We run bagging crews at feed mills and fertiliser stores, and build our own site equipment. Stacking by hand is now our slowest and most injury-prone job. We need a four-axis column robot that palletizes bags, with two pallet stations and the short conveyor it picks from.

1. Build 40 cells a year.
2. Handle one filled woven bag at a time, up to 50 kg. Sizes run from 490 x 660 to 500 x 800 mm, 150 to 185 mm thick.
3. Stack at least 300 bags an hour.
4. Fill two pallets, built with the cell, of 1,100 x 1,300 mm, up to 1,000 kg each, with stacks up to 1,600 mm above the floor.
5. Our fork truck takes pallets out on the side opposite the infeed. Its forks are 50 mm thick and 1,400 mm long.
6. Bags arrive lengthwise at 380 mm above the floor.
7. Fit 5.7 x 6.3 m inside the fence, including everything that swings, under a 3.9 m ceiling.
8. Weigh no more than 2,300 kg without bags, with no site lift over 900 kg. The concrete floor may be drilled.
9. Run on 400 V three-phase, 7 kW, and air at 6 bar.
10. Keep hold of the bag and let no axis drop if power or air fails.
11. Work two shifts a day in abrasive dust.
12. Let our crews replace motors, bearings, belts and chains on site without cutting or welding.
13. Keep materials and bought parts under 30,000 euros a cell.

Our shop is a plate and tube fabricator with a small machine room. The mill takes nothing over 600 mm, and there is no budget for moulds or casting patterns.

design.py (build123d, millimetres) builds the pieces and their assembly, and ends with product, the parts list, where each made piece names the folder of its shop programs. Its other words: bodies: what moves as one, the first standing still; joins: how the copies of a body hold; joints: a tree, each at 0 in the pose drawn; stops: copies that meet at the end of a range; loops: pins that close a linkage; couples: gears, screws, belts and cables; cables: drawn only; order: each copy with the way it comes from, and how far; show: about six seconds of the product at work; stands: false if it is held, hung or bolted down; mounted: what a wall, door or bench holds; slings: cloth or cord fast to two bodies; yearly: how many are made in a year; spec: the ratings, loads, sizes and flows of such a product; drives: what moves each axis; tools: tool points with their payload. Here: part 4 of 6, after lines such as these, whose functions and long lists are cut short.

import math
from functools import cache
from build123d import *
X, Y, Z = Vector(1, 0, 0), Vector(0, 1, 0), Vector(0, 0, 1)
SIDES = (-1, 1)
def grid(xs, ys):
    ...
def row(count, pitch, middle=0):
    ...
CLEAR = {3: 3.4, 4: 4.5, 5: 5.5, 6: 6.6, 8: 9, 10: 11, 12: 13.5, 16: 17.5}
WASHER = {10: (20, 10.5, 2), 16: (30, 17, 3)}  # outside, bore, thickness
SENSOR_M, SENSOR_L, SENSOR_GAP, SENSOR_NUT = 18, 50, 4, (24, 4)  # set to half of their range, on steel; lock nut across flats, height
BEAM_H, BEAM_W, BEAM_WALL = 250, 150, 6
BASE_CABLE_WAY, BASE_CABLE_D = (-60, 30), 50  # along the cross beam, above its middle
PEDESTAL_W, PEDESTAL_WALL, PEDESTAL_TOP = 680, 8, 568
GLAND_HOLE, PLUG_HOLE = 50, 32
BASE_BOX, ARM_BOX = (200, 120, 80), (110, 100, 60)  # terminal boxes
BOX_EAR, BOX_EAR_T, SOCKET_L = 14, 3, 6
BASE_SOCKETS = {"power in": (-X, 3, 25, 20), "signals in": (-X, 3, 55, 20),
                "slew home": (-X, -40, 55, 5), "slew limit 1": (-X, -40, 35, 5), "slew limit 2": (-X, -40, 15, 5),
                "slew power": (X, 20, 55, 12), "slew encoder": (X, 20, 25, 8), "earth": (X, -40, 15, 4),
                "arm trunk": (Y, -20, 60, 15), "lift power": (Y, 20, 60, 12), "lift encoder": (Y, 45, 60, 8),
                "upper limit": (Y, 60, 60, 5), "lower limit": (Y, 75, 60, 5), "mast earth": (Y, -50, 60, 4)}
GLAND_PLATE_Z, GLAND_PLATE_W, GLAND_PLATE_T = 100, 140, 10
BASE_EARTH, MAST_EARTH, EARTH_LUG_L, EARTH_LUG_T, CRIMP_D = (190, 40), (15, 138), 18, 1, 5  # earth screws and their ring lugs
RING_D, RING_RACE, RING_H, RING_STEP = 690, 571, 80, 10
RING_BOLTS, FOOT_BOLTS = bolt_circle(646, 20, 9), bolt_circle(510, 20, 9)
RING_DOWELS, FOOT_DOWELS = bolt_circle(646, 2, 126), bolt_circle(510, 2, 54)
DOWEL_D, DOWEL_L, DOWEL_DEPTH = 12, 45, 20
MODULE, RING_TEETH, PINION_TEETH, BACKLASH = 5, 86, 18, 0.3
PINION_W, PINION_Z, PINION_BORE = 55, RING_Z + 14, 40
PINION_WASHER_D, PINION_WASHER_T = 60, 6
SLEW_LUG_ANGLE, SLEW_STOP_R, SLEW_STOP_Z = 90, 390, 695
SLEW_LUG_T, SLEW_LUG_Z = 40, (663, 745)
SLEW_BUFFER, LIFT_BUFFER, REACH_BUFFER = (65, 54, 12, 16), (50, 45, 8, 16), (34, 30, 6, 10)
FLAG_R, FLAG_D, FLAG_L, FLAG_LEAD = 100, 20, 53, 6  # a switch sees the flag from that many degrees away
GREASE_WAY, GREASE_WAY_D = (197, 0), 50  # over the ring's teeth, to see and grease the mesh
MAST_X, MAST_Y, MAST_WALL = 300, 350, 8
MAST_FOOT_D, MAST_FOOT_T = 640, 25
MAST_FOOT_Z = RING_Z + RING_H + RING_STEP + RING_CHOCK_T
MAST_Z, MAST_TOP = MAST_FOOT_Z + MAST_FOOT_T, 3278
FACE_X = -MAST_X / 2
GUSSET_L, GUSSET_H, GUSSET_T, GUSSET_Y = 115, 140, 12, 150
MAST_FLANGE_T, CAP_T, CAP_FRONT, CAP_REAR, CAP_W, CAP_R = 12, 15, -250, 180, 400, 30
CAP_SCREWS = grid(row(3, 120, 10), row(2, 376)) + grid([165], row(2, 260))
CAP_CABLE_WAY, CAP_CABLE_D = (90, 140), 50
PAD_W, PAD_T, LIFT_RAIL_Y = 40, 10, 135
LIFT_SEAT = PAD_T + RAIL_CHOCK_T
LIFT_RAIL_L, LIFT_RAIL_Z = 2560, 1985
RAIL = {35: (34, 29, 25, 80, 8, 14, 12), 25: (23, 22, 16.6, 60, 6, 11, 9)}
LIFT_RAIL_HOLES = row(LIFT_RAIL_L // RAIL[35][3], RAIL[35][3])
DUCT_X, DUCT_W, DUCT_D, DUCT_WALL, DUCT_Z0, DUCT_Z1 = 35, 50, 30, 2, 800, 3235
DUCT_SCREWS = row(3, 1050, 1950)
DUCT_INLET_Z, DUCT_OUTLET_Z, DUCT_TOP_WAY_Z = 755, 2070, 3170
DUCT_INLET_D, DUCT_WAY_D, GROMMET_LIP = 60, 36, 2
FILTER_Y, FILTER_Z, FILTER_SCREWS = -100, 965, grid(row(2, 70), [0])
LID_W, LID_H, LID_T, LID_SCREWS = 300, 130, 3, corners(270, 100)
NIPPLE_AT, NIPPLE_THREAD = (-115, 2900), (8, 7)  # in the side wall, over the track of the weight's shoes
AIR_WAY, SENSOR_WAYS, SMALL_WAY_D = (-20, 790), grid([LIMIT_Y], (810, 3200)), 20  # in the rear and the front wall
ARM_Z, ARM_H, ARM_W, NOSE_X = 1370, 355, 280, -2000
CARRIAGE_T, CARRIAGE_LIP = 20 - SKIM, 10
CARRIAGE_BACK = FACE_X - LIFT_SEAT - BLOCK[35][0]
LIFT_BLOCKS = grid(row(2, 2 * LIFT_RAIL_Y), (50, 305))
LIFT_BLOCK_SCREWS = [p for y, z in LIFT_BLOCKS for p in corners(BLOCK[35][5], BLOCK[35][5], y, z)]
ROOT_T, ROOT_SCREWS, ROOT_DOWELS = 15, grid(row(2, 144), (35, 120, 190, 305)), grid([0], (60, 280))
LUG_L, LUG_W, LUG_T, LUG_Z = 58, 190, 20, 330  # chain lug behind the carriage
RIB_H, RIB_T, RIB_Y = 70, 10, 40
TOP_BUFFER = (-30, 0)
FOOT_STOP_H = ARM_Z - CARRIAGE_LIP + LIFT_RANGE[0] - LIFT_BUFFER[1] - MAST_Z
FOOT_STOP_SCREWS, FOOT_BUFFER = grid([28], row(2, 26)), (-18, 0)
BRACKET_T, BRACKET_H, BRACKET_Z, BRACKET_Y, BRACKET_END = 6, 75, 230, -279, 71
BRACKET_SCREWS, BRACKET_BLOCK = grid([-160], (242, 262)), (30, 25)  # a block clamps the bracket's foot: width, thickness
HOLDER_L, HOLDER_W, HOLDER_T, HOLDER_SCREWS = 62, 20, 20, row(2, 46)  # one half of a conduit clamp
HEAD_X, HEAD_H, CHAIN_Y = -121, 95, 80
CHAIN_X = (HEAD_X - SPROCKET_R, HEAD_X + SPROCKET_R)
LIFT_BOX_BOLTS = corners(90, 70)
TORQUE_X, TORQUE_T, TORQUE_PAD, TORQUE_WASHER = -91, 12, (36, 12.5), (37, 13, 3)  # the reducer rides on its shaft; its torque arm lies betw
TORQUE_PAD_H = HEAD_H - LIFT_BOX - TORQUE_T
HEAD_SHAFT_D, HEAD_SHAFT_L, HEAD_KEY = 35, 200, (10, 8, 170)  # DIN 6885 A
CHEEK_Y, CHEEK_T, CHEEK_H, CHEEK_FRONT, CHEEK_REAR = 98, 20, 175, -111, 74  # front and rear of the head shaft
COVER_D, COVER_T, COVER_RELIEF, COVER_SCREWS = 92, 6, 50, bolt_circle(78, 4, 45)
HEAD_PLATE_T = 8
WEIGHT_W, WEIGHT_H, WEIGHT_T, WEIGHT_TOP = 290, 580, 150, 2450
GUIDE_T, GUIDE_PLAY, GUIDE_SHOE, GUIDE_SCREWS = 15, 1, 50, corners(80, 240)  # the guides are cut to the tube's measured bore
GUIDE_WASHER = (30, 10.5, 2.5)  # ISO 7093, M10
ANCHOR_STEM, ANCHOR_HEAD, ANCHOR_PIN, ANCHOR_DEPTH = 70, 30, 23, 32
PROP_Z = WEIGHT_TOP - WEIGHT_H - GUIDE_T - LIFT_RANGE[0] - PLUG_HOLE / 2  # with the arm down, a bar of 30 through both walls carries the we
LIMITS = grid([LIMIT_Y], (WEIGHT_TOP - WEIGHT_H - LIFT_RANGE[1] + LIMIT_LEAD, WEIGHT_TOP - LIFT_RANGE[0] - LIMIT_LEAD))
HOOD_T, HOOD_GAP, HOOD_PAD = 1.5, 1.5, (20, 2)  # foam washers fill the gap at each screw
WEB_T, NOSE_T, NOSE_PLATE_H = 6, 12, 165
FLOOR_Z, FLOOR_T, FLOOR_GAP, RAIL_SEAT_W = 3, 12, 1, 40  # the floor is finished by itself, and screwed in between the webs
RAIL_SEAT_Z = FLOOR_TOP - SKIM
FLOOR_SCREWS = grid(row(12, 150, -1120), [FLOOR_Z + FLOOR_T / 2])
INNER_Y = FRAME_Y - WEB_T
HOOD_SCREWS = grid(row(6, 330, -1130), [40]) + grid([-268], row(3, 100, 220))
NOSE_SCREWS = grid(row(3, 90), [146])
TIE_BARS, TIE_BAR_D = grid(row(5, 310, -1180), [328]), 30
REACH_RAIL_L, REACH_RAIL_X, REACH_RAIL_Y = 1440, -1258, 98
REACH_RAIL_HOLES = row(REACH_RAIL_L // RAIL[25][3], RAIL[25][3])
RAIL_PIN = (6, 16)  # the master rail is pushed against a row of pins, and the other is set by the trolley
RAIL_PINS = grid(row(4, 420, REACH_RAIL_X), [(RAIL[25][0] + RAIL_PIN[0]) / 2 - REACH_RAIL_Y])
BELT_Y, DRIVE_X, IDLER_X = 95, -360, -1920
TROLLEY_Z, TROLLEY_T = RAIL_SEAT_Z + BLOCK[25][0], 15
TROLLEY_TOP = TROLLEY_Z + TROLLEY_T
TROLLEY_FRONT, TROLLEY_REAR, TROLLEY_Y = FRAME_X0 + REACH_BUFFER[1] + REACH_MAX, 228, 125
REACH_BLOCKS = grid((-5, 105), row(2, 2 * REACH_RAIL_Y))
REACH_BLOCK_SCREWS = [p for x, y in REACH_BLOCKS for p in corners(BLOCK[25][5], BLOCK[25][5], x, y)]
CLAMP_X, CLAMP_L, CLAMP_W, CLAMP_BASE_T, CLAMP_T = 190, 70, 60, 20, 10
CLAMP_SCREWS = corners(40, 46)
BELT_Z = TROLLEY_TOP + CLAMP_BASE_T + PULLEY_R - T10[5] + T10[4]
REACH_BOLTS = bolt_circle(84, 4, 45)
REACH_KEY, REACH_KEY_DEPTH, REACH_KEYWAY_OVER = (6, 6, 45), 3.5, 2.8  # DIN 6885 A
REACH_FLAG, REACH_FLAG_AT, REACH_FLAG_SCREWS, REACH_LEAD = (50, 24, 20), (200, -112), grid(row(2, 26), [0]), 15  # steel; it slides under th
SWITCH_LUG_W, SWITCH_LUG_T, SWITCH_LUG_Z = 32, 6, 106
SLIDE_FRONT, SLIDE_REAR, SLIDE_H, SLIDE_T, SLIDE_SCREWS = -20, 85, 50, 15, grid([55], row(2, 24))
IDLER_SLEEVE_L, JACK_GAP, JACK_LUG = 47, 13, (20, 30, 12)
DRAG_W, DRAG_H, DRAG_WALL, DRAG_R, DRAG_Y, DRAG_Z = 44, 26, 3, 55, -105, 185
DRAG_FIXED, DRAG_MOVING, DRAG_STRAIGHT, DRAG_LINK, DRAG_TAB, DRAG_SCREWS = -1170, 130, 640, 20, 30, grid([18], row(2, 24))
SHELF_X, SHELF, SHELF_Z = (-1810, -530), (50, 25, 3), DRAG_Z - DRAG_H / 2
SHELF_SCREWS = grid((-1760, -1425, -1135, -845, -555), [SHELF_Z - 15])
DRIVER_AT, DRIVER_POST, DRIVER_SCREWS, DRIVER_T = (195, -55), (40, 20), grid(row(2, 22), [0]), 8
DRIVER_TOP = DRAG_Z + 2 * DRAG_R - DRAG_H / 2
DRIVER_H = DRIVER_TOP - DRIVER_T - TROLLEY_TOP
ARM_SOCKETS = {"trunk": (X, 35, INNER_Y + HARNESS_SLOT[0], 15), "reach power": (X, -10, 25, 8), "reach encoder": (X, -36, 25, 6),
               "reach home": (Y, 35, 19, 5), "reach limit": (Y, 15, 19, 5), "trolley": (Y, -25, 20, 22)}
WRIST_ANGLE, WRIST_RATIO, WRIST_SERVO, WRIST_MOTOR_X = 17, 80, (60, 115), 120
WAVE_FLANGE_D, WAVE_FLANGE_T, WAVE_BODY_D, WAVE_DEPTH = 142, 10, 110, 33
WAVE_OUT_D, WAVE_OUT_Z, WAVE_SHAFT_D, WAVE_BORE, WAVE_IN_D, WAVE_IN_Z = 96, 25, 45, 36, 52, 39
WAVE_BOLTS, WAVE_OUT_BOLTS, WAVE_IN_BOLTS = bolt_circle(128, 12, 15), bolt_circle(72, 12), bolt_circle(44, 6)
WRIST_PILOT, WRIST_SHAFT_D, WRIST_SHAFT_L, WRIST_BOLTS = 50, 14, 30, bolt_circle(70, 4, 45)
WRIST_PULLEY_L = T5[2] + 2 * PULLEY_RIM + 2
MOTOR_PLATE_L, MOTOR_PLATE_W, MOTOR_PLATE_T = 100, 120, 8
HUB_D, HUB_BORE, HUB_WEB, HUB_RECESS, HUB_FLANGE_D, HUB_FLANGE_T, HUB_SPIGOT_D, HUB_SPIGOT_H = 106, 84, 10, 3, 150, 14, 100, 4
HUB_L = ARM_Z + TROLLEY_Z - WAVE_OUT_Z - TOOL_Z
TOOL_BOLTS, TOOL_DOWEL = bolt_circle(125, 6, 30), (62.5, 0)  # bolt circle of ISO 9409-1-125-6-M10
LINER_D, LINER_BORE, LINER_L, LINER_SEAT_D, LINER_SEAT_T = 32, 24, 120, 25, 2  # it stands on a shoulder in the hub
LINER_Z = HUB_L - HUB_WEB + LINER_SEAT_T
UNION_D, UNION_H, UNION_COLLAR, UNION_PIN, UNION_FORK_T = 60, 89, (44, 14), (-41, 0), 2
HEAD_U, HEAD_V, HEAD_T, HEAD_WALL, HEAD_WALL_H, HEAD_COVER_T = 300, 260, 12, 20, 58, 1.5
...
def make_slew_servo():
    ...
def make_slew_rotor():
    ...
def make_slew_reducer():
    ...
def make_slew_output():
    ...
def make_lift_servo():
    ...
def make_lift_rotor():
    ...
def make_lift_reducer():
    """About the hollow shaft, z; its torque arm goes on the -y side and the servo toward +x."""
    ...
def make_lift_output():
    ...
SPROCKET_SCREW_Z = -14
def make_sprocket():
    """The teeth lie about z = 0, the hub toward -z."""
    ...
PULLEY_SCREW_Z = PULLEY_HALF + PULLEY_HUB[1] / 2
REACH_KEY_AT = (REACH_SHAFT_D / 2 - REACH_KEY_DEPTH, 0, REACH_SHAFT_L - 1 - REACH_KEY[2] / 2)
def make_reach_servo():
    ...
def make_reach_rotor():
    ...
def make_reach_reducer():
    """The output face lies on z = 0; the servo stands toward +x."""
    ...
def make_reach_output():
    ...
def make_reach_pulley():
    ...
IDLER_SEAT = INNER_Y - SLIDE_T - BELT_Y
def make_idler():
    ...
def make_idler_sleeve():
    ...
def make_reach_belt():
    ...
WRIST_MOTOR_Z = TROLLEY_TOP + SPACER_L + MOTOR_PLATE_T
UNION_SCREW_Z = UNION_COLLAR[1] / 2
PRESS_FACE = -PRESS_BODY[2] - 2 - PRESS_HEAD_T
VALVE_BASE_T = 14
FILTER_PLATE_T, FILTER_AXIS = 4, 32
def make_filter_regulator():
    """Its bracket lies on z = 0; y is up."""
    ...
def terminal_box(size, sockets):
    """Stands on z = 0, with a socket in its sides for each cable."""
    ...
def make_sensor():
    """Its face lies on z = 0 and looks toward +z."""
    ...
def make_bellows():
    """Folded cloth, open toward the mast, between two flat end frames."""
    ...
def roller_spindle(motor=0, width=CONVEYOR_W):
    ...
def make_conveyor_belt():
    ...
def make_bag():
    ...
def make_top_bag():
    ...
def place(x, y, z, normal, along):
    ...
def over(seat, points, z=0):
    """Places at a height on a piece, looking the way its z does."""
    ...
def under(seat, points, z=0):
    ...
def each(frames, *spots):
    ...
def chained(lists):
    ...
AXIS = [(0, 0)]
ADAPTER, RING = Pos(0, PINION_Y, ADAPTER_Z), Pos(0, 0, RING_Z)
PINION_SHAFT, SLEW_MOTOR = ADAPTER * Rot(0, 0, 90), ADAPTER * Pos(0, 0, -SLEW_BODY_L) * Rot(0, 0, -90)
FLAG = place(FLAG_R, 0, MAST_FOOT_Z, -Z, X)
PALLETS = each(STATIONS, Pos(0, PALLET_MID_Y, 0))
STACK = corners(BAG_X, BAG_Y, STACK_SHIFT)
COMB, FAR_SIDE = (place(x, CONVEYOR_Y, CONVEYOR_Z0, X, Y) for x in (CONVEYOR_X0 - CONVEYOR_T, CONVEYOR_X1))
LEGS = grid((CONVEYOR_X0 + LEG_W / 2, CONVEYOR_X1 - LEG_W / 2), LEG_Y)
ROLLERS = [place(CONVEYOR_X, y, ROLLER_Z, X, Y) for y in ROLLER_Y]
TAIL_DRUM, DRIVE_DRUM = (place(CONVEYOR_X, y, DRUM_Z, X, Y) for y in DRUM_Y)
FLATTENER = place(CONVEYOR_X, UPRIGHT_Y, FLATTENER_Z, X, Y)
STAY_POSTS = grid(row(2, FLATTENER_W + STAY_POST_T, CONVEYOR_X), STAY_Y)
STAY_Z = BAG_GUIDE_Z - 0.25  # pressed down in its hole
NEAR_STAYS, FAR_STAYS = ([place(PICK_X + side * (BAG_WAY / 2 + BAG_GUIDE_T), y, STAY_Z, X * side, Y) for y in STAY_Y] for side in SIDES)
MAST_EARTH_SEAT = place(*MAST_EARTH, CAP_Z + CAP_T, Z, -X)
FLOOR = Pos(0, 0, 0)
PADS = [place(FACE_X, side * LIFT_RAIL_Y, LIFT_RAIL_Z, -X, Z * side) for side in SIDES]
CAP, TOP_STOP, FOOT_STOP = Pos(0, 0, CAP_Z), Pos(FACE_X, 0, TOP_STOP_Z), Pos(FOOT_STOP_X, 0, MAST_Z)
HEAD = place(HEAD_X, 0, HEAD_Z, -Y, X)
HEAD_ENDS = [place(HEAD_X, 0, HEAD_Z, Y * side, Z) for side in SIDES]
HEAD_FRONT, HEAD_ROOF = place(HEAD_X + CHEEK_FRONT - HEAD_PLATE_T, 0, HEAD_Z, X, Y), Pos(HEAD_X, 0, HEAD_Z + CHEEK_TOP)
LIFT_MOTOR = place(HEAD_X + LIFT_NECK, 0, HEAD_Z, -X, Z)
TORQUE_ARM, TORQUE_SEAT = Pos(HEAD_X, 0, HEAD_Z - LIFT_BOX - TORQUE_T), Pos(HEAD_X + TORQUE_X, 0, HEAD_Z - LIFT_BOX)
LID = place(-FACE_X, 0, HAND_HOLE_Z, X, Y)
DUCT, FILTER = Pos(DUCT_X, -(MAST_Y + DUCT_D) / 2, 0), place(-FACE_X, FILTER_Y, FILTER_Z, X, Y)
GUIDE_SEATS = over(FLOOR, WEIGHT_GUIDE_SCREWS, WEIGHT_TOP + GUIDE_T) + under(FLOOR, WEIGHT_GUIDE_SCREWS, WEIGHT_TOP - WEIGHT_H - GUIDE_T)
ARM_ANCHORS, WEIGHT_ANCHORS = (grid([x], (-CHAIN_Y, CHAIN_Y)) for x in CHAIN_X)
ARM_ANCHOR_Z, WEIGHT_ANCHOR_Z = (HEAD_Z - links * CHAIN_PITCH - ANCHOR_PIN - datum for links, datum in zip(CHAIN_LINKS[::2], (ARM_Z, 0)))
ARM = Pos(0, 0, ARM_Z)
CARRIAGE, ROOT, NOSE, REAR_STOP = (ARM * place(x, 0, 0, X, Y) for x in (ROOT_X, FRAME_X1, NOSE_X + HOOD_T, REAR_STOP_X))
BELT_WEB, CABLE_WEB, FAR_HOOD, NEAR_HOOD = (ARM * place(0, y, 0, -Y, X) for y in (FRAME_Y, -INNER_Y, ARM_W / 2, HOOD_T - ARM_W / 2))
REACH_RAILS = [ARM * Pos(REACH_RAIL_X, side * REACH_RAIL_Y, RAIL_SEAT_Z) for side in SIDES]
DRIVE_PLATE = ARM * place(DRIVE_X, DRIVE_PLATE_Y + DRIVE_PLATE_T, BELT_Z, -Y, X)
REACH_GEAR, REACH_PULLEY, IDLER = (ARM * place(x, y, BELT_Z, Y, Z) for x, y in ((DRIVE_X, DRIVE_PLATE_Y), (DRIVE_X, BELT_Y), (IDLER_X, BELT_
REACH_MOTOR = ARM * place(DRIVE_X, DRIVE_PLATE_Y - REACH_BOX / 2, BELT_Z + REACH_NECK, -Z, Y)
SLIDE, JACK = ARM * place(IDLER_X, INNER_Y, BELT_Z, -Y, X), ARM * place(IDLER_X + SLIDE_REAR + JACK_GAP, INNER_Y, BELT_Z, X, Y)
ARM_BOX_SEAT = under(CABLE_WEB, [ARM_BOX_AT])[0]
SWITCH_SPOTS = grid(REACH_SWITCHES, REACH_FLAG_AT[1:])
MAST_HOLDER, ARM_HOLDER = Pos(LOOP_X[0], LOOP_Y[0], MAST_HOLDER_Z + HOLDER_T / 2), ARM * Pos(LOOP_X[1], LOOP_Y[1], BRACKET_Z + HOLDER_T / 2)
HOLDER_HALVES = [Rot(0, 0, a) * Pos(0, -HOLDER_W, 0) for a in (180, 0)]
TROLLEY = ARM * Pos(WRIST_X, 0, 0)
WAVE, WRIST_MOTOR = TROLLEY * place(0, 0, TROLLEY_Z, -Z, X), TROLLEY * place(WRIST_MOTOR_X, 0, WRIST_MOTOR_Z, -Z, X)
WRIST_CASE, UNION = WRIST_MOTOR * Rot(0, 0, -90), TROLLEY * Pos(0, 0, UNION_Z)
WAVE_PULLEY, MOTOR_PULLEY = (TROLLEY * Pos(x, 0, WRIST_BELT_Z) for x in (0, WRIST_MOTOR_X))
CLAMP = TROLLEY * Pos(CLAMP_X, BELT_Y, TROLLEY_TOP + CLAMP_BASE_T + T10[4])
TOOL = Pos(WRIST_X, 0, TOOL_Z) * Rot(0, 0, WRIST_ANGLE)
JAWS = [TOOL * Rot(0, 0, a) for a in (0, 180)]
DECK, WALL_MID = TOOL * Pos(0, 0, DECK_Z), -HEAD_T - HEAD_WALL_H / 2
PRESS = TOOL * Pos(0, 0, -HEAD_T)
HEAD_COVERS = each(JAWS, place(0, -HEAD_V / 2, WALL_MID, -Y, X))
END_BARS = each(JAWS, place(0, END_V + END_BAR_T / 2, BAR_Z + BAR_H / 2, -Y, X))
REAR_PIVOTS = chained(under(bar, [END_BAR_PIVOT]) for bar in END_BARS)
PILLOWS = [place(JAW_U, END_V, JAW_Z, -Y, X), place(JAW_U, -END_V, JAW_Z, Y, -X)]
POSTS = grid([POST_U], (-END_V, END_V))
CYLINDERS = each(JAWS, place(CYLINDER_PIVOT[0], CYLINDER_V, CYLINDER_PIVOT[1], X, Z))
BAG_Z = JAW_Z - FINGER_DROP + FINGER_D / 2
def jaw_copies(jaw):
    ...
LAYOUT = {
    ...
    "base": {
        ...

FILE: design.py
        "Pallet runner": each(PALLETS, *[place(x, 0, z + RUNNER_H / 2, -Y, X) for z, x in grid((TRACK_W, STRINGER_Z), RUNNER_X)]),
        "Pallet post": chained(over(p, grid(RUNNER_X, PALLET_POST_Y), STRINGER_Z - PALLET_POST_H / 2) for p in PALLETS),
        "Pallet end": each(PALLETS, *[place(x, y, STRINGER_Z + RUNNER_H / 2, X, Y) for x, y in grid(row(2, RUNNER_X[2]), PALLET_POST_Y[::2])]),
        "Pallet slat": each(PALLETS, *[place(0, y, PALLET_TOP - SLAT_H / 2, X, Y) for y in row(SLATS, (PALLET_Y - SLAT_W) / (SLATS - 1))]),
        "Bag": chained(over(p, STACK, PALLET_TOP + k * BAG_H) for p, layers in zip(PALLETS, LAYERS) for k in range(layers - 1)),
        "Top bag": chained(over(p, STACK, PALLET_TOP + (layers - 1) * BAG_H) for p, layers in zip(PALLETS, LAYERS)),
        "Conveyor comb": [COMB], "Conveyor side": [FAR_SIDE],
        "Conveyor rail": [place(CONVEYOR_X1 + CONVEYOR_T + SLAT_W / 2, CONVEYOR_Y0 - RAIL_L / 2, CONVEYOR_Z0 + CONVEYOR_H + 1, -Y, X)],
        "Conveyor bearer": [place(CONVEYOR_X, y, CONVEYOR_Z0 + BEARER_H / 2, X, Y) for y in LEG_Y],
        "Conveyor leg": over(FLOOR, LEGS, (LEG_Z + CONVEYOR_Z0) / 2),
        "Leg plate": over(FLOOR, LEGS, LEG_Z - LEG_PLATE_T),
        "Conveyor foot": over(FLOOR, LEGS),
        "Conveyor foot nut": under(FLOOR, LEGS, LEG_Z - LEG_PLATE_T),
        "Bed bar": over(FLOOR, grid([CONVEYOR_X], BED_BAR_Y), BED_Z - BED_BAR_T),
        "Belt bed": [place(FLAT_BELT_X, sum(DRUM_Y) / 2, BED_Z + SLAT_H / 2, -Y, X)],
        "Photo eye": over(FLOOR, grid([EYE_X], BED_BAR_Y), EYE_Z),
        "Conveyor belt": [place(FLAT_BELT_X, sum(DRUM_Y) / 2, DRUM_Z, X, Y)],

        "Roller spindle": ROLLERS, "Tail spindle": [TAIL_DRUM], "Drum motor": [DRIVE_DRUM],
        "Spindle screw": (under(COMB, SPINDLE_SCREWS) + over(FAR_SIDE, SPINDLE_SCREWS, CONVEYOR_T)
                          + under(FLATTENER, AXIS, -FLATTENER_W / 2 - UPRIGHT_T) + over(FLATTENER, AXIS, FLATTENER_W / 2 + UPRIGHT_T)),
        "Bag guide": [place(PICK_X + side * BAG_WAY / 2, BAG_GUIDE_Y, STAY_Z, Z * side, -Y) for side in SIDES],
        "Near stay": NEAR_STAYS, "Far stay": FAR_STAYS, "Stay post": over(FLOOR, STAY_POSTS, CONVEYOR_Z0),
        "Stay screw": over(FLOOR, STAY_POSTS, STAY_Z + STAY_D / 2 + 16),
        "Upright": [place(CONVEYOR_X + side * FLATTENER_W / 2, UPRIGHT_Y, CONVEYOR_Z0, X * side, Y * side) for side in SIDES],
        "Flattener spindle": [FLATTENER],
    },
    "slew pinion": {
        "Slew output": [PINION_SHAFT],
        "Pinion key": [PINION_SHAFT * Pos(PINION_BORE / 2 - KEY_DEPTH, 0, SLEW_SHOULDER + PINION_W / 2)],
        "Slew pinion": over(PINION_SHAFT, AXIS, SLEW_SHOULDER),
        "Pinion washer": over(PINION_SHAFT, AXIS, SLEW_SHOULDER + PINION_W),
        "Pinion bolt": over(PINION_SHAFT, AXIS, SLEW_SHOULDER + PINION_W + PINION_WASHER_T),
    },
    "slew rotor": {"Slew rotor": [SLEW_MOTOR]},
    "mast": {
        "Slewing ring inner": [RING * Rot(0, 0, 90)],
        "Foot chock": over(RING, AXIS, RING_H + RING_STEP), "Mast foot": [Pos(0, 0, MAST_FOOT_Z)],
        "Mast foot screw": over(FLOOR, FOOT_BOLTS, MAST_Z),
        "Home flag": [FLAG], "Flag screw": over(FLAG, AXIS, FLAG_L),
        "Slew lug": [Rot(0, 0, SLEW_LUG_ANGLE) * place(0, SLEW_LUG_T / 2, MAST_Z, -Y, X)],
        "Ring dowel": over(FLOOR, FOOT_DOWELS, MAST_Z - DOWEL_L), "Grease plug": over(FLOOR, [GREASE_WAY], MAST_Z),
        "Blind grommet": [place(side * MAST_X / 2, 0, PROP_Z, X * side, Y) for side in SIDES],
        "Grease elbow": [place(NIPPLE_AT[0], -MAST_Y / 2, NIPPLE_AT[1], -Y, X + Z)], "Mast lid": [LID], "Lid screw": over(LID, LID_SCREWS, LID_T),
        "Loop holder": each([MAST_HOLDER], *HOLDER_HALVES),
        "Mast holder screw": [MAST_HOLDER * place(x, -HOLDER_W, 0, -Y, X) for x in HOLDER_SCREWS],
        "Mast gland": [Pos(0, 0, MAST_Z)], "Cap grommet": over(CAP, [CAP_CABLE_WAY], CAP_T),
        "Inlet grommet": [place(DUCT_X, -MAST_Y / 2, DUCT_INLET_Z, -Y, X)], "Mast grommet": [place(DUCT_X, -MAST_Y / 2, DUCT_TOP_WAY_Z, -Y, X)],
        "Sheet grommet": [place(DUCT_X, -MAST_Y / 2 - DUCT_D, DUCT_OUTLET_Z, -Y, X)],
        "Small grommet": [place(FACE_X, *way, -X, Y) for way in SENSOR_WAYS] + [place(-FACE_X, *AIR_WAY, X, Y)],
        "Earth lug": [MAST_EARTH_SEAT], "Earth screw": over(MAST_EARTH_SEAT, AXIS, EARTH_LUG_T),
        "Mast tube": [Pos(0, 0, MAST_MID)],
        "Gusset": [place(-FACE_X, side * GUSSET_Y + GUSSET_T / 2, MAST_Z, -Y, X) for side in SIDES],
        "Mast flange": [Pos(0, 0, MAST_TOP)],
        "Rail pad": PADS, "Rail chock": each(PADS, Pos(0, 0, PAD_T)), "Lift rail": each(PADS, Pos(0, 0, LIFT_SEAT)),
        "Lift rail screw": chained(over(pad, grid(LIFT_RAIL_HOLES, [0]), LIFT_SEAT + RAIL[35][1] - RAIL[35][6]) for pad in PADS),
        "Top stop": [TOP_STOP], "Foot stop": [FOOT_STOP],
        "Foot stop screw": over(FOOT_STOP, FOOT_STOP_SCREWS, FOOT_STOP_H),
        "Lift buffer": over(FOOT_STOP, [FOOT_BUFFER], FOOT_STOP_H) + under(TOP_STOP, [TOP_BUFFER]),
        "Proximity switch": [place(CHAIN_X[1] - WEIGHT_T / 2 - SENSOR_GAP, *limit, X, Y) for limit in LIMITS],
        "Sensor nut": [place(FACE_X, *limit, -X, Y) for limit in LIMITS],
        "Mast cap": [CAP], "Cap screw": over(CAP, CAP_SCREWS, CAP_T), "Head screw": under(CAP, CAP_UNDER_SCREWS),
        "Lift reducer": [HEAD], "Lift servo": [LIFT_MOTOR],
        "Torque arm": [TORQUE_ARM], "Torque arm screw": under(TORQUE_ARM, LIFT_BOX_BOLTS),
        "Torque pad": under(TORQUE_SEAT, AXIS, -TORQUE_T) + [TORQUE_SEAT], "Torque washer": over(TORQUE_SEAT, AXIS, TORQUE_PAD_H),
        "Torque screw": over(TORQUE_SEAT, AXIS, TORQUE_PAD_H + TORQUE_WASHER[2]),
        "Head cheek": each([HEAD], Pos(0, 0, CHEEK_Y), Pos(0, 0, -HEAD_HALF)),
        "Head bearing outer": each(HEAD_ENDS, Pos(0, 0, HEAD_SHAFT_L / 2)),
        "Bearing cover": each(HEAD_ENDS, Pos(0, 0, HEAD_HALF)),
        "Bearing cover screw": chained(over(end, COVER_SCREWS, HEAD_HALF + COVER_T) for end in HEAD_ENDS),
        "Head front": [HEAD_FRONT], "Head roof": [HEAD_ROOF],
        "Head plate screw": under(HEAD_FRONT, HEAD_FRONT_SCREWS) + over(HEAD_ROOF, HEAD_TOP_SCREWS, HEAD_PLATE_T),
        "Cable duct": [DUCT * Pos(0, 0, DUCT_MID)], "Duct grommet": [DUCT * Pos(0, 0, DUCT_Z0)],
        "Duct screw": [place(DUCT_X, -MAST_Y / 2 - DUCT_WALL, z, -Y, X) for z in DUCT_SCREWS],
        "Filter regulator": [FILTER], "Filter screw": over(FILTER, FILTER_SCREWS, FILTER_PLATE_T),
        "Bellows": [ARM * Pos(0, 0, ARM_H + CARRIAGE_LIP)],
    },
    "head shaft": {
        "Lift output": HEAD_ENDS[:1], "Head shaft": HEAD_ENDS[:1],
        "Head key": [HEAD_ENDS[0] * Pos(HEAD_SHAFT_D / 2 - KEY_DEPTH, 0, 0)],
        "Sprocket": each(HEAD_ENDS, Pos(0, 0, CHAIN_Y)),
        "Sprocket set screw": each(HEAD_ENDS, place(HEAD_SHAFT_D / 2 - KEY_DEPTH + HEAD_KEY[1] + 10, 0, CHAIN_Y + SPROCKET_SCREW_Z, X, Y)),
        "Head bearing inner": each(HEAD_ENDS, Pos(0, 0, HEAD_SHAFT_L / 2)),
    },
    "lift rotor": {"Lift rotor": [LIFT_MOTOR]},
    "counterweight": {
        "Counterweight": [place(CHAIN_X[1] - WEIGHT_T / 2, 0, WEIGHT_TOP, X, Y)],
        "Weight guide": [Pos(0, 0, WEIGHT_TOP), Pos(0, 0, WEIGHT_TOP - WEIGHT_H - GUIDE_T)],
        "Guide washer": GUIDE_SEATS, "Guide screw": each(GUIDE_SEATS, Pos(0, 0, GUIDE_WASHER[2])),
        "Chain anchor": over(FLOOR, WEIGHT_ANCHORS, WEIGHT_ANCHOR_Z),
        "Weight chain": [place(x, y, WEIGHT_ANCHOR_Z + ANCHOR_PIN, -Y, X) for x, y in WEIGHT_ANCHORS],
        "Anchor nut": over(FLOOR, WEIGHT_ANCHORS, WEIGHT_TOP),
    },
    "arm": {
        "Lift block": [ARM * place(FACE_X - LIFT_SEAT, y, z, -X, Z) for y, z in LIFT_BLOCKS],
        "Carriage": [CARRIAGE], "Lift block screw": under(CARRIAGE, LIFT_BLOCK_SCREWS),
        "Chain lug": [ARM * Pos(CARRIAGE_BACK, 0, LUG_Z)],
        "Lug rib": [ARM * place(CARRIAGE_BACK, side * RIB_Y + RIB_T / 2, LUG_Z, -Y, X) for side in SIDES],
        "Chain anchor": over(ARM, ARM_ANCHORS, ARM_ANCHOR_Z),
        "Arm chain": [ARM * place(x, y, ARM_ANCHOR_Z + ANCHOR_PIN, -Y, X) for x, y in ARM_ANCHORS],
        "Anchor nut": over(ARM, ARM_ANCHORS, LUG_Z + LUG_T) + under(ARM, ARM_ANCHORS, LUG_Z),
        "Loop bracket": [ARM * Pos(0, 0, BRACKET_MID)], "Bracket block": over(CARRIAGE, AXIS, -BRACKET_T - BRACKET_BLOCK[1]),
        "Bracket screw": under(CARRIAGE, BRACKET_SCREWS, -BRACKET_T - BRACKET_BLOCK[1]),
        "Loop holder": each([ARM_HOLDER], *HOLDER_HALVES),
        "Holder screw": [ARM_HOLDER * place(x, -HOLDER_W - BRACKET_T, 0, -Y, X) for x in HOLDER_SCREWS],
        "Holder nut": [ARM_HOLDER * place(x, HOLDER_W, 0, Y, X) for x in HOLDER_SCREWS],
        "Arm root": [ROOT], "Root screw": under(ROOT, ROOT_SCREWS), "Root dowel": over(ROOT, ROOT_DOWELS, 2),
        "Arm floor": [ARM], "Belt web": [BELT_WEB], "Cable web": [CABLE_WEB], "Nose plate": [NOSE],
        "Rear stop": [REAR_STOP], "Drive plate": [DRIVE_PLATE], "Jack lug": [JACK],
        "Floor screw": under(BELT_WEB, FLOOR_SCREWS) + over(CABLE_WEB, FLOOR_SCREWS, WEB_T),
        "Drive plate screw": under(ARM, FLOOR_PLATE_SCREWS, FLOOR_Z),
        "Switch lug": over(ARM, SWITCH_SPOTS, SWITCH_LUG_Z), "Sensor nut": over(ARM, SWITCH_SPOTS, SWITCH_LUG_Z + SWITCH_LUG_T),
        "Proximity switch": under(ARM, SWITCH_SPOTS, TROLLEY_TOP + REACH_FLAG[2] + SENSOR_GAP),
        "Reach rail": REACH_RAILS, "Rail pin": over(ARM, RAIL_PINS, FLOOR_Z),
        "Reach rail screw": chained(over(rail, grid(REACH_RAIL_HOLES, [0]), RAIL[25][1] - RAIL[25][6]) for rail in REACH_RAILS),
        "Reach reducer": [REACH_GEAR], "Reach servo": [REACH_MOTOR], "Reach reducer screw": under(DRIVE_PLATE, REACH_BOLTS),
        "Idler slide": [SLIDE], "Slide screw": under(SLIDE, SLIDE_SCREWS, -WEB_T), "Slide nut": over(SLIDE, SLIDE_SCREWS, SLIDE_T),
        "Chain shelf": [ARM * Pos(0, -INNER_Y, SHELF_Z)], "Shelf screw": under(CABLE_WEB, SHELF_SCREWS, -SHELF[2]),
        "Energy chain end": over(ARM, [(DRAG_FIXED, DRAG_Y)], SHELF_Z),
        "Chain end screw": over(ARM, SHELF_BOLTS, SHELF_Z + DRAG_WALL), "Chain end nut": under(ARM, SHELF_BOLTS, SHELF_Z - SHELF[2]),
        "Jack screw": over(JACK, [(-JACK_Y, 0)], 30 - JACK_GAP),
        "Idler sleeve": [IDLER], "Idler screw": under(IDLER, AXIS, IDLER_SEAT - IDLER_SLEEVE_L),
        "Reach belt": [ARM * place(IDLER_X, BELT_Y, BELT_Z, -Y, X)],
        "Arm terminal box": [ARM_BOX_SEAT], "Arm box screw": over(ARM_BOX_SEAT, box_screws(ARM_BOX), BOX_EAR_T),
        "Tie bar": [ARM * place(x, 0, z, Y, X) for x, z in TIE_BARS],
        "Tie bar screw": under(BELT_WEB, TIE_BARS) + over(CABLE_WEB, TIE_BARS, WEB_T),
        "Hood top": [ARM * place(0, 0, 0, -Y, X)], "Hood side": [FAR_HOOD, NEAR_HOOD],
        "Hood pad": under(BELT_WEB, HOOD_SCREWS) + over(CABLE_WEB, HOOD_SCREWS, WEB_T),
        "Hood screw": under(FAR_HOOD, HOOD_SCREWS) + over(NEAR_HOOD, HOOD_SCREWS, HOOD_T) + under(NOSE, NOSE_SCREWS, -HOOD_T),
    },
    "reach pulley": {
        "Reach output": [REACH_GEAR], "Reach key": [REACH_GEAR * Pos(*REACH_KEY_AT)], "Reach pulley": [REACH_PULLEY],
        "Reach set screw": [REACH_PULLEY * place(REACH_KEY_AT[0] + REACH_KEY[1] + 8, 0, PULLEY_SCREW_Z, X, Y)],
    },
    "reach rotor": {"Reach rotor": [REACH_MOTOR]},
    "idler": {"Idler": [IDLER]},
    "trolley": {
        "Reach block": over(TROLLEY, REACH_BLOCKS, RAIL_SEAT_Z),
        "Trolley plate": over(TROLLEY, AXIS, TROLLEY_Z), "Reach block screw": over(TROLLEY, REACH_BLOCK_SCREWS, TROLLEY_TOP),
        "Clamp base": over(TROLLEY, [(CLAMP_X, BELT_Y)], TROLLEY_TOP), "Belt clamp": [CLAMP],
        "Clamp screw": over(CLAMP, CLAMP_SCREWS, CLAMP_T),
        "Wave housing": [WAVE], "Wave screw": over(WAVE, WAVE_BOLTS, WAVE_FLANGE_T),
        "Motor spacer": over(TROLLEY, TROLLEY_SPACERS, TROLLEY_TOP),
        "Motor plate": over(TROLLEY, [(WRIST_MOTOR_X, 0)], WRIST_MOTOR_Z - MOTOR_PLATE_T),
        "Spacer screw": over(TROLLEY, TROLLEY_SPACERS, WRIST_MOTOR_Z),
        "Wrist servo": [WRIST_CASE], "Wrist servo screw": under(WRIST_MOTOR, WRIST_BOLTS, -servo_flange_t(WRIST_SERVO[0])),
        "Wrist belt": [WAVE_PULLEY],
        "Union stator": [UNION], "Union pin": over(TROLLEY, [(WRIST_MOTOR_X + UNION_PIN[0], 0)], WRIST_MOTOR_Z - MOTOR_PLATE_T),
        "Reach buffer": [TROLLEY * place(x, side * REACH_RAIL_Y, TROLLEY_Z + TROLLEY_T / 2, way, Y)
                         for x, way in ((TROLLEY_FRONT, -X), (TROLLEY_REAR, X)) for side in SIDES],
        "Reach flag": over(TROLLEY, [REACH_FLAG_AT], TROLLEY_TOP), "Driver post": over(TROLLEY, [DRIVER_AT], TROLLEY_TOP + DRIVER_H / 2),
        "Trolley screw": under(TROLLEY, TROLLEY_UNDER_SCREWS, TROLLEY_Z),
        "Driver plate": over(TROLLEY, AXIS, DRIVER_TOP - DRIVER_T), "Driver screw": over(TROLLEY, DRIVER_POST_SCREWS, DRIVER_TOP),
        "Energy chain end": over(TROLLEY, [(DRAG_MOVING, DRAG_Y)], DRIVER_TOP), "Chain end screw": over(TROLLEY, DRIVER_BOLTS, DRIVER_TOP + DRAG_WALL),
    },
    "wrist input": {
        "Wave input": [WAVE], "Wave pulley": [WAVE_PULLEY], "Wave pulley screw": over(WAVE_PULLEY, WAVE_IN_BOLTS, WRIST_PULLEY_L / 2),
    },
    "wrist rotor": {
        "Wrist rotor": [WRIST_MOTOR], "Motor pulley": [MOTOR_PULLEY],
        "Motor set screw": [MOTOR_PULLEY * place(WRIST_SHAFT_D / 2 - 1 + 16, 0, 0, X, Y)],
    },
    "gripper": {
        "Wave output": under(TOOL, AXIS, HUB_L + WAVE_OUT_Z),
        "Wrist hub": [TOOL], "Hub screw": under(TOOL, WAVE_OUT_BOLTS, HUB_L - HUB_WEB),
        "Cable liner": over(TOOL, AXIS, LINER_Z),
        "Union rotor": [UNION * Rot(0, 0, 180)], "Union set screw": [UNION * place(-LINER_D / 2 - 6, 0, UNION_SCREW_Z, -X, Y)],
        "Gripper dowel": over(TOOL, GRIP_DOWELS, -GRIP_DOWEL[1]) + over(TOOL, GRIP_DOWELS, DECK_Z + (DECK_T - GRIP_DOWEL[1]) / 2),
        "Tool plate": over(TOOL, AXIS, -HEAD_T), "Tool screw": under(TOOL, TOOL_BOLTS, -HEAD_T), "Tool dowel": over(TOOL, [TOOL_DOWEL], -10),
        "Head wall": each(JAWS, place(HEAD_U / 2 - HEAD_WALL, 0, WALL_MID, X, Y)),
        "Head wall screw": over(TOOL, grid((-BEAM_U, BEAM_U), HEAD_SCREWS)),
        "Head cover": HEAD_COVERS, "Head cover screw": chained(over(cover, HEAD_COVER_HOLES, HEAD_COVER_T) for cover in HEAD_COVERS),
        "Sheet grommet": each(HEAD_COVERS, Pos(0, 0, HEAD_COVER_T)),
        "Valve deck": [DECK], "Valve island": over(DECK, [(0, VALVE_V)], DECK_T),
        "Valve screw": over(DECK * Pos(0, VALVE_V), VALVE_SCREWS, DECK_T + VALVE_BASE_T),
        "Press cylinder": [PRESS], "Press cylinder screw": over(TOOL, PRESS_SCREWS, -TOOL_RECESS),
        "Photo eye": under(DECK, [BAG_SENSOR_AT], -20), "Sensor nut": under(DECK, [BAG_SENSOR_AT]),
        "Gripper beam": each(JAWS, place(BEAM_U, 0, BAR_Z + BAR_H / 2, -Y, X)),
        "Frame screw": under(TOOL, grid((-BEAM_U, BEAM_U), FRAME_SCREWS), BAR_Z),
        "End bar": END_BARS, "End bar screw": chained(under(bar, grid((-BEAM_U, BEAM_U), END_SCREWS)) for bar in END_BARS),
        "Pillow block": each(JAWS, *PILLOWS),
        "Pillow screw": each(each(JAWS, *PILLOWS), *[place(u, PILLOW_H - PILLOW_FOOT, 0, -Y, X) for u in PILLOW_BOLTS]),
        "Cylinder pivot": REAR_PIVOTS, "Pivot washer": each(REAR_PIVOTS, Pos(0, 0, REAR_COLLAR + PIVOT_L)),
        "Cylinder pivot screw": each(REAR_PIVOTS, Pos(0, 0, REAR_COLLAR + PIVOT_L + WASHER[10][2])),
        "Post ring": chained(over(jaw, POSTS, BAR_Z - (k + 1) * POST_RING_L) for k in range(POST_RINGS) for jaw in JAWS),
        "Guide post": chained(over(jaw, POSTS, POST_END + POST_L / 2) for jaw in JAWS),
        "Post screw": chained(over(jaw, POSTS, DECK_Z) for jaw in JAWS),
        "Side plate": each(JAWS, place(POST_U, 0, POST_END, -Y, X)),
        "Side plate screw": chained(under(jaw, POSTS, POST_END - SIDE_PLATE_T) for jaw in JAWS),
    },
    "press": {
        "Press rod": [PRESS], "Press plate": over(PRESS, AXIS, PRESS_FACE - PRESS_T),
        "Press plate screw": under(PRESS, PRESS_SCREWS, PRESS_FACE - PRESS_T), "Press pad": over(PRESS, AXIS, PRESS_FACE - PRESS_T - PRESS_PAD_T),
    },
    **{f"jaw {k}": jaw_copies(jaw) for k, jaw in enumerate(JAWS, 1)},
    **{f"cylinder {k}": {"Jaw cylinder": [seat]} for k, seat in enumerate(CYLINDERS, 1)},
    **{f"rod {k}": {"Jaw rod": over(seat, AXIS, JAW_STROKE)} for k, seat in enumerate(CYLINDERS, 1)},
    "bag": {"Carried bag": over(TOOL, AXIS, BAG_Z)},
    "drive drum": {"Drive drum": [DRIVE_DRUM]},
    "tail drum": {"Tail drum": [TAIL_DRUM]},
    "flattener": {"Flattener": [FLATTENER]},
    **{f"roller {k}": {"Roller": [seat]} for k, seat in enumerate(ROLLERS, 1)},
}

AT, BODIES = {}, {}
for body_name, members in LAYOUT.items():
    for piece_name, spots in members.items():
        for spot in spots:
            AT.setdefault(piece_name, []).append(spot)
            BODIES.setdefault(body_name, []).append(f"{piece_name}-{len(AT[piece_name])}")

FASTENERS = {  # all screws are set with medium thread locker
    "Slide nut": "ISO4032 M6", "Pivot washer": "ISO7089 M10", "Cylinder pivot screw": "ISO4762 M10x70", "Rod pivot screw": "ISO4762 M10x40",
    "Stop post screw": "ISO4762 M16x50", "Torque screw": "ISO4762 M12x55", "Torque arm screw": "ISO4762 M10x30", "Slide screw": "ISO10642 M6x30",
    "Base foot nut": "ISO4032 M16", "Conveyor foot nut": "ISO4032 M16", "Anchor nut": "ISO4032 M12",
    "Pedestal washer": "ISO7089 M16", "Pedestal bolt": "ISO4017 M16x40", "Pinion bolt": "ISO4017 M12x30",
    "Ring screw": "ISO4762 M16x90", "Mast foot screw": "ISO4762 M16x55",
    "Adapter screw": "ISO4762 M12x40", "Flag screw": "ISO4762 M12x70", "Root screw": "ISO4762 M12x35", "Idler screw": "ISO4762 M12x60",
    "Slew reducer screw": "ISO4762 M10x35", "Head screw": "ISO4762 M10x30", "Guide screw": "ISO4762 M10x35", "Finger bar screw": "ISO4762 M10x55",
    "Lift rail screw": "ISO4762 M8x30", "Tool screw": "ISO4762 M10x25", "Pillow screw": "ISO4762 M8x25",
    "Cap screw": "ISO4762 M8x35", "Lift block screw": "ISO4762 M8x30", "Head wall screw": "ISO4762 M8x30", "End bar screw": "ISO4762 M8x40",
    "Foot stop screw": "ISO4762 M8x50", "Post screw": "ISO4762 M8x120", "Frame screw": "ISO4762 M8x70",
    "Filter screw": "ISO4762 M6x12", "Bearing cover screw": "ISO4762 M6x16", "Bracket screw": "ISO4762 M6x45",
    "Head plate screw": "ISO4762 M6x20", "Reach rail screw": "ISO4762 M6x20",
    "Reach reducer screw": "ISO4762 M6x20", "Press cylinder screw": "ISO4762 M6x20", "Reach block screw": "ISO4762 M6x22",
    "Jack screw": "ISO4762 M6x30", "Clamp screw": "ISO4762 M6x45", "Spacer screw": "ISO4762 M6x70",
    "Earth screw": "ISO4762 M5x6", "Arm box screw": "ISO4762 M5x8", "Base box screw": "ISO4762 M5x10", "Wrist servo screw": "ISO4762 M5x16",
    "Valve screw": "ISO4762 M5x20", "Hub screw": "ISO4762 M5x20", "Wave screw": "ISO4762 M5x20", "Wave pulley screw": "ISO4762 M3x25",
    "Spindle screw": "ISO7380 M8x20", "Side plate screw": "ISO7380 M8x16", "Hatch screw": "ISO7380 M6x10", "Press plate screw": "ISO7380 M6x12",
    "Hood screw": "ISO7380 M5x10", "Duct screw": "ISO7380 M5x10", "Holder screw": "ISO7380 M6x55", "Finger screw": "ISO7380 M5x20",
    "Head cover screw": "ISO7380 M4x10", "Tie bar screw": "ISO10642 M6x20", "Floor screw": "ISO10642 M6x20", "Drive plate screw": "ISO10642 M6x25",
    "Lid screw": "ISO7380 M6x10", "Shelf screw": "ISO7380 M5x8", "Chain end screw": "ISO7380 M6x12", "Chain end nut": "ISO4032 M6", "Holder nut": "ISO4032 M6",
    "Mast holder screw": "ISO4762 M6x45", "Trolley screw": "ISO4762 M6x25", "Driver screw": "ISO4762 M6x20",
    "Stay screw": "ISO4026 M8x16", "Union set screw": "ISO4026 M5x6",
    "Sprocket set screw": "ISO4026 M8x10", "Reach set screw": "ISO4026 M6x8", "Motor set screw": "ISO4026 M5x16", "Insert set screw": "ISO4026 M5x5",
    "Root dowel": "ISO2338 10x30", "Tool dowel": "ISO2338 10x24",  # m6 in H7, drawn at their nominal size
    "Ring dowel": f"ISO2338 {DOWEL_D}x{DOWEL_L}", "Gripper dowel": "ISO2338 {}x{}".format(*GRIP_DOWEL), "Union pin": "ISO2338 6x40",

    "Rail pin": "ISO2338 {}x{}".format(*RAIL_PIN),
}


def standard(name):
    return fastener(FASTENERS[name])


if __name__ == "__main__":
    assembly = Compound(children=[
        *[at * make_sole_plate() for at in AT["Sole plate"]],  # Sole plate
        *[at * make_rear_sole() for at in AT["Rear sole"]],  # Rear sole
        *[at * make_cross_beam() for at in AT["Cross beam"]],  # Cross beam
        *[at * make_rear_beam() for at in AT["Rear beam"]],  # Rear beam
        *[at * make_beam_cap() for at in AT["Beam cap"]],  # Beam cap
        *[at * make_spine_beam() for at in AT["Spine beam"]],  # Spine beam
        *[at * make_tie_beam() for at in AT["Tie beam"]],  # Tie beam
        *[at * make_seat_pad() for at in AT["Seat pad"]],  # Seat pad
        *[at * make_gland_plate() for at in AT["Gland plate"]],  # Gland plate
        *[at * gland(GLAND_PLATE_T) for at in AT["Base gland"]],  # Base gland
        *[at * levelling_foot(BASE_FOOT_L) for at in AT["Base foot"]],  # Base foot
        *[at * standard("Base foot nut") for at in AT["Base foot nut"]],  # Base foot nut
        *[at * make_pedestal_flange() for at in AT["Pedestal flange"]],  # Pedestal flange
        *[at * make_pedestal_front() for at in AT["Pedestal front"]],  # Pedestal front
        *[at * make_pedestal_rear() for at in AT["Pedestal rear"]],  # Pedestal rear
        *[at * make_pedestal_left() for at in AT["Pedestal left"]],  # Pedestal left
        *[at * make_pedestal_right() for at in AT["Pedestal right"]],  # Pedestal right
        *[at * make_pedestal_top() for at in AT["Pedestal top"]],  # Pedestal top
        *[at * standard("Pedestal washer") for at in AT["Pedestal washer"]],  # Pedestal washer
        *[at * standard("Pedestal bolt") for at in AT["Pedestal bolt"]],  # Pedestal bolt
        *[at * grommet(GLAND_HOLE, PEDESTAL_WALL, GLAND_HOLE - 6) for at in AT["Cable grommet"]],  # Cable grommet
        *[at * grommet(PLUG_HOLE, PEDESTAL_WALL, 0) for at in AT["Blind grommet"]],  # Blind grommet
        *[at * make_hatch() for at in AT["Hatch"]],  # Hatch
        *[at * standard("Hatch screw") for at in AT["Hatch screw"]],  # Hatch screw
        *[at * grommet(BASE_CABLE_D, BEAM_WALL, BASE_CABLE_D - 6) for at in AT["Beam grommet"]],  # Beam grommet
        *[at * make_earth_lug() for at in AT["Earth lug"]],  # Earth lug
        *[at * standard("Earth screw") for at in AT["Earth screw"]],  # Earth screw
        *[at * terminal_box(BASE_BOX, BASE_SOCKETS) for at in AT["Base terminal box"]],  # Base terminal box
        *[at * standard("Base box screw") for at in AT["Base box screw"]],  # Base box screw
        *[at * make_slew_adapter() for at in AT["Slew adapter"]],  # Slew adapter
        *[at * make_slew_reducer() for at in AT["Slew reducer"]],  # Slew reducer
        *[at * make_slew_servo() for at in AT["Slew servo"]],  # Slew servo
        *[at * standard("Slew reducer screw") for at in AT["Slew reducer screw"]],  # Slew reducer screw
        *[at * standard("Adapter screw") for at in AT["Adapter screw"]],  # Adapter screw
        *[at * make_slewing_ring_outer() for at in AT["Slewing ring outer"]],  # Slewing ring outer
        *[at * ring_chock(RING_D, RING_RACE + 1, RING_BOLTS, RING_DOWELS) for at in AT["Ring chock"]],  # Ring chock
        *[at * standard("Ring screw") for at in AT["Ring screw"]],  # Ring screw
        *[at * standard("Ring dowel") for at in AT["Ring dowel"]],  # Ring dowel
        *[at * make_stop_post() for at in AT["Stop post"]],  # Stop post
        *[at * standard("Stop post screw") for at in AT["Stop post screw"]],  # Stop post screw
        *[at * damper(SLEW_BUFFER) for at in AT["Slew buffer"]],  # Slew buffer
        *[at * make_sensor() for at in AT["Proximity switch"]],  # Proximity switch
        *[at * make_sensor_nut() for at in AT["Sensor nut"]],  # Sensor nut
        *[at * make_pallet_rail() for at in AT["Pallet rail"]],  # Pallet rail
        *[at * make_pallet_stop() for at in AT["Pallet stop"]],  # Pallet stop
        *[at * make_pallet_runner() for at in AT["Pallet runner"]],  # Pallet runner
        *[at * make_pallet_post() for at in AT["Pallet post"]],  # Pallet post
        *[at * make_pallet_end() for at in AT["Pallet end"]],  # Pallet end
        *[at * make_pallet_slat() for at in AT["Pallet slat"]],  # Pallet slat
        *[at * make_bag() for at in AT["Bag"]],  # Bag
        *[at * make_top_bag() for at in AT["Top bag"]],  # Top bag
        *[at * make_conveyor_comb() for at in AT["Conveyor comb"]],  # Conveyor comb
        *[at * make_conveyor_side() for at in AT["Conveyor side"]],  # Conveyor side
        *[at * make_conveyor_rail() for at in AT["Conveyor rail"]],  # Conveyor rail
        *[at * make_conveyor_bearer() for at in AT["Conveyor bearer"]],  # Conveyor bearer
        *[at * make_conveyor_leg() for at in AT["Conveyor leg"]],  # Conveyor leg
        *[at * make_leg_plate() for at in AT["Leg plate"]],  # Leg plate
        *[at * levelling_foot(CONVEYOR_FOOT_L) for at in AT["Conveyor foot"]],  # Conveyor foot
        *[at * standard("Conveyor foot nut") for at in AT["Conveyor foot nut"]],  # Conveyor foot nut
        *[at * make_bed_bar() for at in AT["Bed bar"]],  # Bed bar
        *[at * make_belt_bed() for at in AT["Belt bed"]],  # Belt bed
        *[at * make_sensor() for at in AT["Photo eye"]],  # Photo eye
        *[at * make_conveyor_belt() for at in AT["Conveyor belt"]],  # Conveyor belt
        *[at * roller_spindle() for at in AT["Roller spindle"]],  # Roller spindle
        *[at * roller_spindle() for at in AT["Tail spindle"]],  # Tail spindle
        *[at * roller_spindle(motor=DRUM_D - 6) for at in AT["Drum motor"]],  # Drum motor
        *[at * standard("Spindle screw") for at in AT["Spindle screw"]],  # Spindle screw
        *[at * make_bag_guide() for at in AT["Bag guide"]],  # Bag guide
        *[at * make_near_stay() for at in AT["Near stay"]],  # Near stay
        *[at * make_far_stay() for at in AT["Far stay"]],  # Far stay
        *[at * make_stay_post() for at in AT["Stay post"]],  # Stay post
        *[at * standard("Stay screw") for at in AT["Stay screw"]],  # Stay screw
        *[at * make_upright() for at in AT["Upright"]],  # Upright
        *[at * roller_spindle(width=FLATTENER_W) for at in AT["Flattener spindle"]],  # Flattener spindle
        *[at * make_slew_output() for at in AT["Slew output"]],  # Slew output
        *[at * make_pinion_key() for at in AT["Pinion key"]],  # Pinion key
        *[at * make_slew_pinion() for at in AT["Slew pinion"]],  # Slew pinion
        *[at * make_pinion_washer() for at in AT["Pinion washer"]],  # Pinion washer
        *[at * standard("Pinion bolt") for at in AT["Pinion bolt"]],  # Pinion bolt
        *[at * make_slew_rotor() for at in AT["Slew rotor"]],  # Slew rotor
        *[at * make_slewing_ring_inner() for at in AT["Slewing ring inner"]],  # Slewing ring inner
        *[at * ring_chock(RING_RACE, MODULE * RING_TEETH + 20, FOOT_BOLTS, FOOT_DOWELS) for at in AT["Foot chock"]],  # Foot chock
        *[at * make_mast_foot() for at in AT["Mast foot"]],  # Mast foot
        *[at * standard("Mast foot screw") for at in AT["Mast foot screw"]],  # Mast foot screw
        *[at * make_home_flag() for at in AT["Home flag"]],  # Home flag
        *[at * standard("Flag screw") for at in AT["Flag screw"]],  # Flag screw
        *[at * make_slew_lug() for at in AT["Slew lug"]],  # Slew lug
        *[at * grommet(GREASE_WAY_D, MAST_FOOT_T, 0) for at in AT["Grease plug"]],  # Grease plug
        *[at * make_mast_lid() for at in AT["Mast lid"]],  # Mast lid
        *[at * make_grease_elbow() for at in AT["Grease elbow"]],  # Grease elbow
        *[at * standard("Lid screw") for at in AT["Lid screw"]],  # Lid screw
        *[at * standard("Mast holder screw") for at in AT["Mast holder screw"]],  # Mast holder screw
        *[at * gland(MAST_FOOT_T) for at in AT["Mast gland"]],  # Mast gland
        *[at * edge_grommet(CAP_CABLE_D, CAP_T) for at in AT["Cap grommet"]],  # Cap grommet
        *[at * edge_grommet(DUCT_INLET_D, MAST_WALL) for at in AT["Inlet grommet"]],  # Inlet grommet
        *[at * edge_grommet(DUCT_WAY_D, MAST_WALL) for at in AT["Mast grommet"]],  # Mast grommet
        *[at * edge_grommet(DUCT_WAY_D, DUCT_WALL) for at in AT["Sheet grommet"]],  # Sheet grommet
        *[at * edge_grommet(SMALL_WAY_D, MAST_WALL) for at in AT["Small grommet"]],  # Small grommet
        *[at * make_mast_tube() for at in AT["Mast tube"]],  # Mast tube
        *[at * make_gusset() for at in AT["Gusset"]],  # Gusset
        *[at * make_mast_flange() for at in AT["Mast flange"]],  # Mast flange
        *[at * make_rail_pad() for at in AT["Rail pad"]],  # Rail pad
        *[at * make_rail_chock() for at in AT["Rail chock"]],  # Rail chock
        *[at * profile_rail(35, LIFT_RAIL_L) for at in AT["Lift rail"]],  # Lift rail
        *[at * standard("Lift rail screw") for at in AT["Lift rail screw"]],  # Lift rail screw
        *[at * make_top_stop() for at in AT["Top stop"]],  # Top stop
        *[at * make_foot_stop() for at in AT["Foot stop"]],  # Foot stop
        *[at * standard("Foot stop screw") for at in AT["Foot stop screw"]],  # Foot stop screw
        *[at * damper(LIFT_BUFFER) for at in AT["Lift buffer"]],  # Lift buffer
        *[at * make_mast_cap() for at in AT["Mast cap"]],  # Mast cap
        *[at * standard("Cap screw") for at in AT["Cap screw"]],  # Cap screw
        *[at * standard("Head screw") for at in AT["Head screw"]],  # Head screw
        *[at * make_lift_reducer() for at in AT["Lift reducer"]],  # Lift reducer
        *[at * make_lift_servo() for at in AT["Lift servo"]],  # Lift servo
        *[at * make_torque_arm() for at in AT["Torque arm"]],  # Torque arm
        *[at * standard("Torque arm screw") for at in AT["Torque arm screw"]],  # Torque arm screw
        *[at * flat_ring(*TORQUE_PAD, TORQUE_PAD_H) for at in AT["Torque pad"]],  # Torque pad
        *[at * flat_ring(*TORQUE_WASHER) for at in AT["Torque washer"]],  # Torque washer
        *[at * standard("Torque screw") for at in AT["Torque screw"]],  # Torque screw
        *[at * make_chain_end() for at in AT["Arm chain"]],  # Arm chain
        *[at * make_chain_end() for at in AT["Weight chain"]],  # Weight chain
        *[at * make_head_cheek() for at in AT["Head cheek"]],  # Head cheek
        *[at * make_head_bearing_outer() for at in AT["Head bearing outer"]],  # Head bearing outer
        *[at * make_bearing_cover() for at in AT["Bearing cover"]],  # Bearing cover
        *[at * standard("Bearing cover screw") for at in AT["Bearing cover screw"]],  # Bearing cover screw
        *[at * make_head_front() for at in AT["Head front"]],  # Head front
        *[at * make_head_roof() for at in AT["Head roof"]],  # Head roof
        *[at * standard("Head plate screw") for at in AT["Head plate screw"]],  # Head plate screw
        *[at * make_cable_duct() for at in AT["Cable duct"]],  # Cable duct
        *[at * make_duct_grommet() for at in AT["Duct grommet"]],  # Duct grommet
        *[at * standard("Duct screw") for at in AT["Duct screw"]],  # Duct screw
        *[at * make_filter_regulator() for at in AT["Filter regulator"]],  # Filter regulator
        *[at * standard("Filter screw") for at in AT["Filter screw"]],  # Filter screw
        *[at * make_bellows() for at in AT["Bellows"]],  # Bellows
        *[at * make_lift_output() for at in AT["Lift output"]],  # Lift output
        *[at * make_head_shaft() for at in AT["Head shaft"]],  # Head shaft
        *[at * make_head_key() for at in AT["Head key"]],  # Head key
        *[at * make_sprocket() for at in AT["Sprocket"]],  # Sprocket
        *[at * standard("Sprocket set screw") for at in AT["Sprocket set screw"]],  # Sprocket set screw
        *[at * make_head_bearing_inner() for at in AT["Head bearing inner"]],  # Head bearing inner
        *[at * make_lift_rotor() for at in AT["Lift rotor"]],  # Lift rotor
        *[at * make_counterweight() for at in AT["Counterweight"]],  # Counterweight
        *[at * make_weight_guide() for at in AT["Weight guide"]],  # Weight guide
        *[at * flat_ring(*GUIDE_WASHER) for at in AT["Guide washer"]],  # Guide washer
        *[at * standard("Guide screw") for at in AT["Guide screw"]],  # Guide screw
        *[at * make_chain_anchor() for at in AT["Chain anchor"]],  # Chain anchor
        *[at * standard("Anchor nut") for at in AT["Anchor nut"]],  # Anchor nut
        *[at * rail_block(35) for at in AT["Lift block"]],  # Lift block
        *[at * make_carriage() for at in AT["Carriage"]],  # Carriage
        *[at * standard("Lift block screw") for at in AT["Lift block screw"]],  # Lift block screw
        *[at * make_chain_lug() for at in AT["Chain lug"]],  # Chain lug
        *[at * make_lug_rib() for at in AT["Lug rib"]],  # Lug rib
        *[at * make_loop_bracket() for at in AT["Loop bracket"]],  # Loop bracket
        *[at * make_bracket_block() for at in AT["Bracket block"]],  # Bracket block
        *[at * standard("Bracket screw") for at in AT["Bracket screw"]],  # Bracket screw
        *[at * make_loop_holder() for at in AT["Loop holder"]],  # Loop holder
        *[at * standard("Holder screw") for at in AT["Holder screw"]],  # Holder screw
        *[at * standard("Holder nut") for at in AT["Holder nut"]],  # Holder nut
        *[at * make_arm_root() for at in AT["Arm root"]],  # Arm root
        *[at * standard("Root screw") for at in AT["Root screw"]],  # Root screw
        *[at * standard("Root dowel") for at in AT["Root dowel"]],  # Root dowel
        *[at * make_arm_floor() for at in AT["Arm floor"]],  # Arm floor
        *[at * make_belt_web() for at in AT["Belt web"]],  # Belt web
        *[at * make_cable_web() for at in AT["Cable web"]],  # Cable web
        *[at * make_nose_plate() for at in AT["Nose plate"]],  # Nose plate
        *[at * make_rear_stop() for at in AT["Rear stop"]],  # Rear stop
        *[at * make_drive_plate() for at in AT["Drive plate"]],  # Drive plate
        *[at * make_jack_lug() for at in AT["Jack lug"]],  # Jack lug
        *[at * standard("Floor screw") for at in AT["Floor screw"]],  # Floor screw
        *[at * standard("Drive plate screw") for at in AT["Drive plate screw"]],  # Drive plate screw
        *[at * make_switch_lug() for at in AT["Switch lug"]],  # Switch lug
        *[at * damper(REACH_BUFFER) for at in AT["Reach buffer"]],  # Reach buffer
        *[at * profile_rail(25, REACH_RAIL_L) for at in AT["Reach rail"]],  # Reach rail
        *[at * standard("Reach rail screw") for at in AT["Reach rail screw"]],  # Reach rail screw
        *[at * standard("Rail pin") for at in AT["Rail pin"]],  # Rail pin
        *[at * make_reach_reducer() for at in AT["Reach reducer"]],  # Reach reducer
        *[at * make_reach_servo() for at in AT["Reach servo"]],  # Reach servo
        *[at * standard("Reach reducer screw") for at in AT["Reach reducer screw"]],  # Reach reducer screw
        *[at * make_idler_slide() for at in AT["Idler slide"]],  # Idler slide
        *[at * standard("Slide screw") for at in AT["Slide screw"]],  # Slide screw
        *[at * standard("Slide nut") for at in AT["Slide nut"]],  # Slide nut
        *[at * make_chain_shelf() for at in AT["Chain shelf"]],  # Chain shelf
        *[at * standard("Shelf screw") for at in AT["Shelf screw"]],  # Shelf screw
        *[at * make_energy_chain_end() for at in AT["Energy chain end"]],  # Energy chain end
        *[at * standard("Chain end screw") for at in AT["Chain end screw"]],  # Chain end screw
        *[at * standard("Chain end nut") for at in AT["Chain end nut"]],  # Chain end nut
        *[at * standard("Jack screw") for at in AT["Jack screw"]],  # Jack screw
        *[at * make_idler_sleeve() for at in AT["Idler sleeve"]],  # Idler sleeve
        *[at * standard("Idler screw") for at in AT["Idler screw"]],  # Idler screw
        *[at * make_reach_belt() for at in AT["Reach belt"]],  # Reach belt
        *[at * terminal_box(ARM_BOX, ARM_SOCKETS) for at in AT["Arm terminal box"]],  # Arm terminal box
        *[at * standard("Arm box screw") for at in AT["Arm box screw"]],  # Arm box screw
        *[at * make_tie_bar() for at in AT["Tie bar"]],  # Tie bar
        *[at * standard("Tie bar screw") for at in AT["Tie bar screw"]],  # Tie bar screw
        *[at * make_hood_top() for at in AT["Hood top"]],  # Hood top
        *[at * make_hood_side() for at in AT["Hood side"]],  # Hood side
        *[at * flat_ring(HOOD_PAD[0], CLEAR[5], HOOD_PAD[1]) for at in AT["Hood pad"]],  # Hood pad
        *[at * standard("Hood screw") for at in AT["Hood screw"]],  # Hood screw
        *[at * make_reach_output() for at in AT["Reach output"]],  # Reach output
        *[at * make_reach_key() for at in AT["Reach key"]],  # Reach key
        *[at * make_reach_pulley() for at in AT["Reach pulley"]],  # Reach pulley
        *[at * standard("Reach set screw") for at in AT["Reach set screw"]],  # Reach set screw
        *[at * make_reach_rotor() for at in AT["Reach rotor"]],  # Reach rotor
        *[at * make_idler() for at in AT["Idler"]],  # Idler
        *[at * rail_block(25) for at in AT["Reach block"]],  # Reach block
        *[at * make_trolley_plate() for at in AT["Trolley plate"]],  # Trolley plate
        *[at * standard("Reach block screw") for at in AT["Reach block screw"]],  # Reach block screw
        *[at * make_clamp_base() for at in AT["Clamp base"]],  # Clamp base
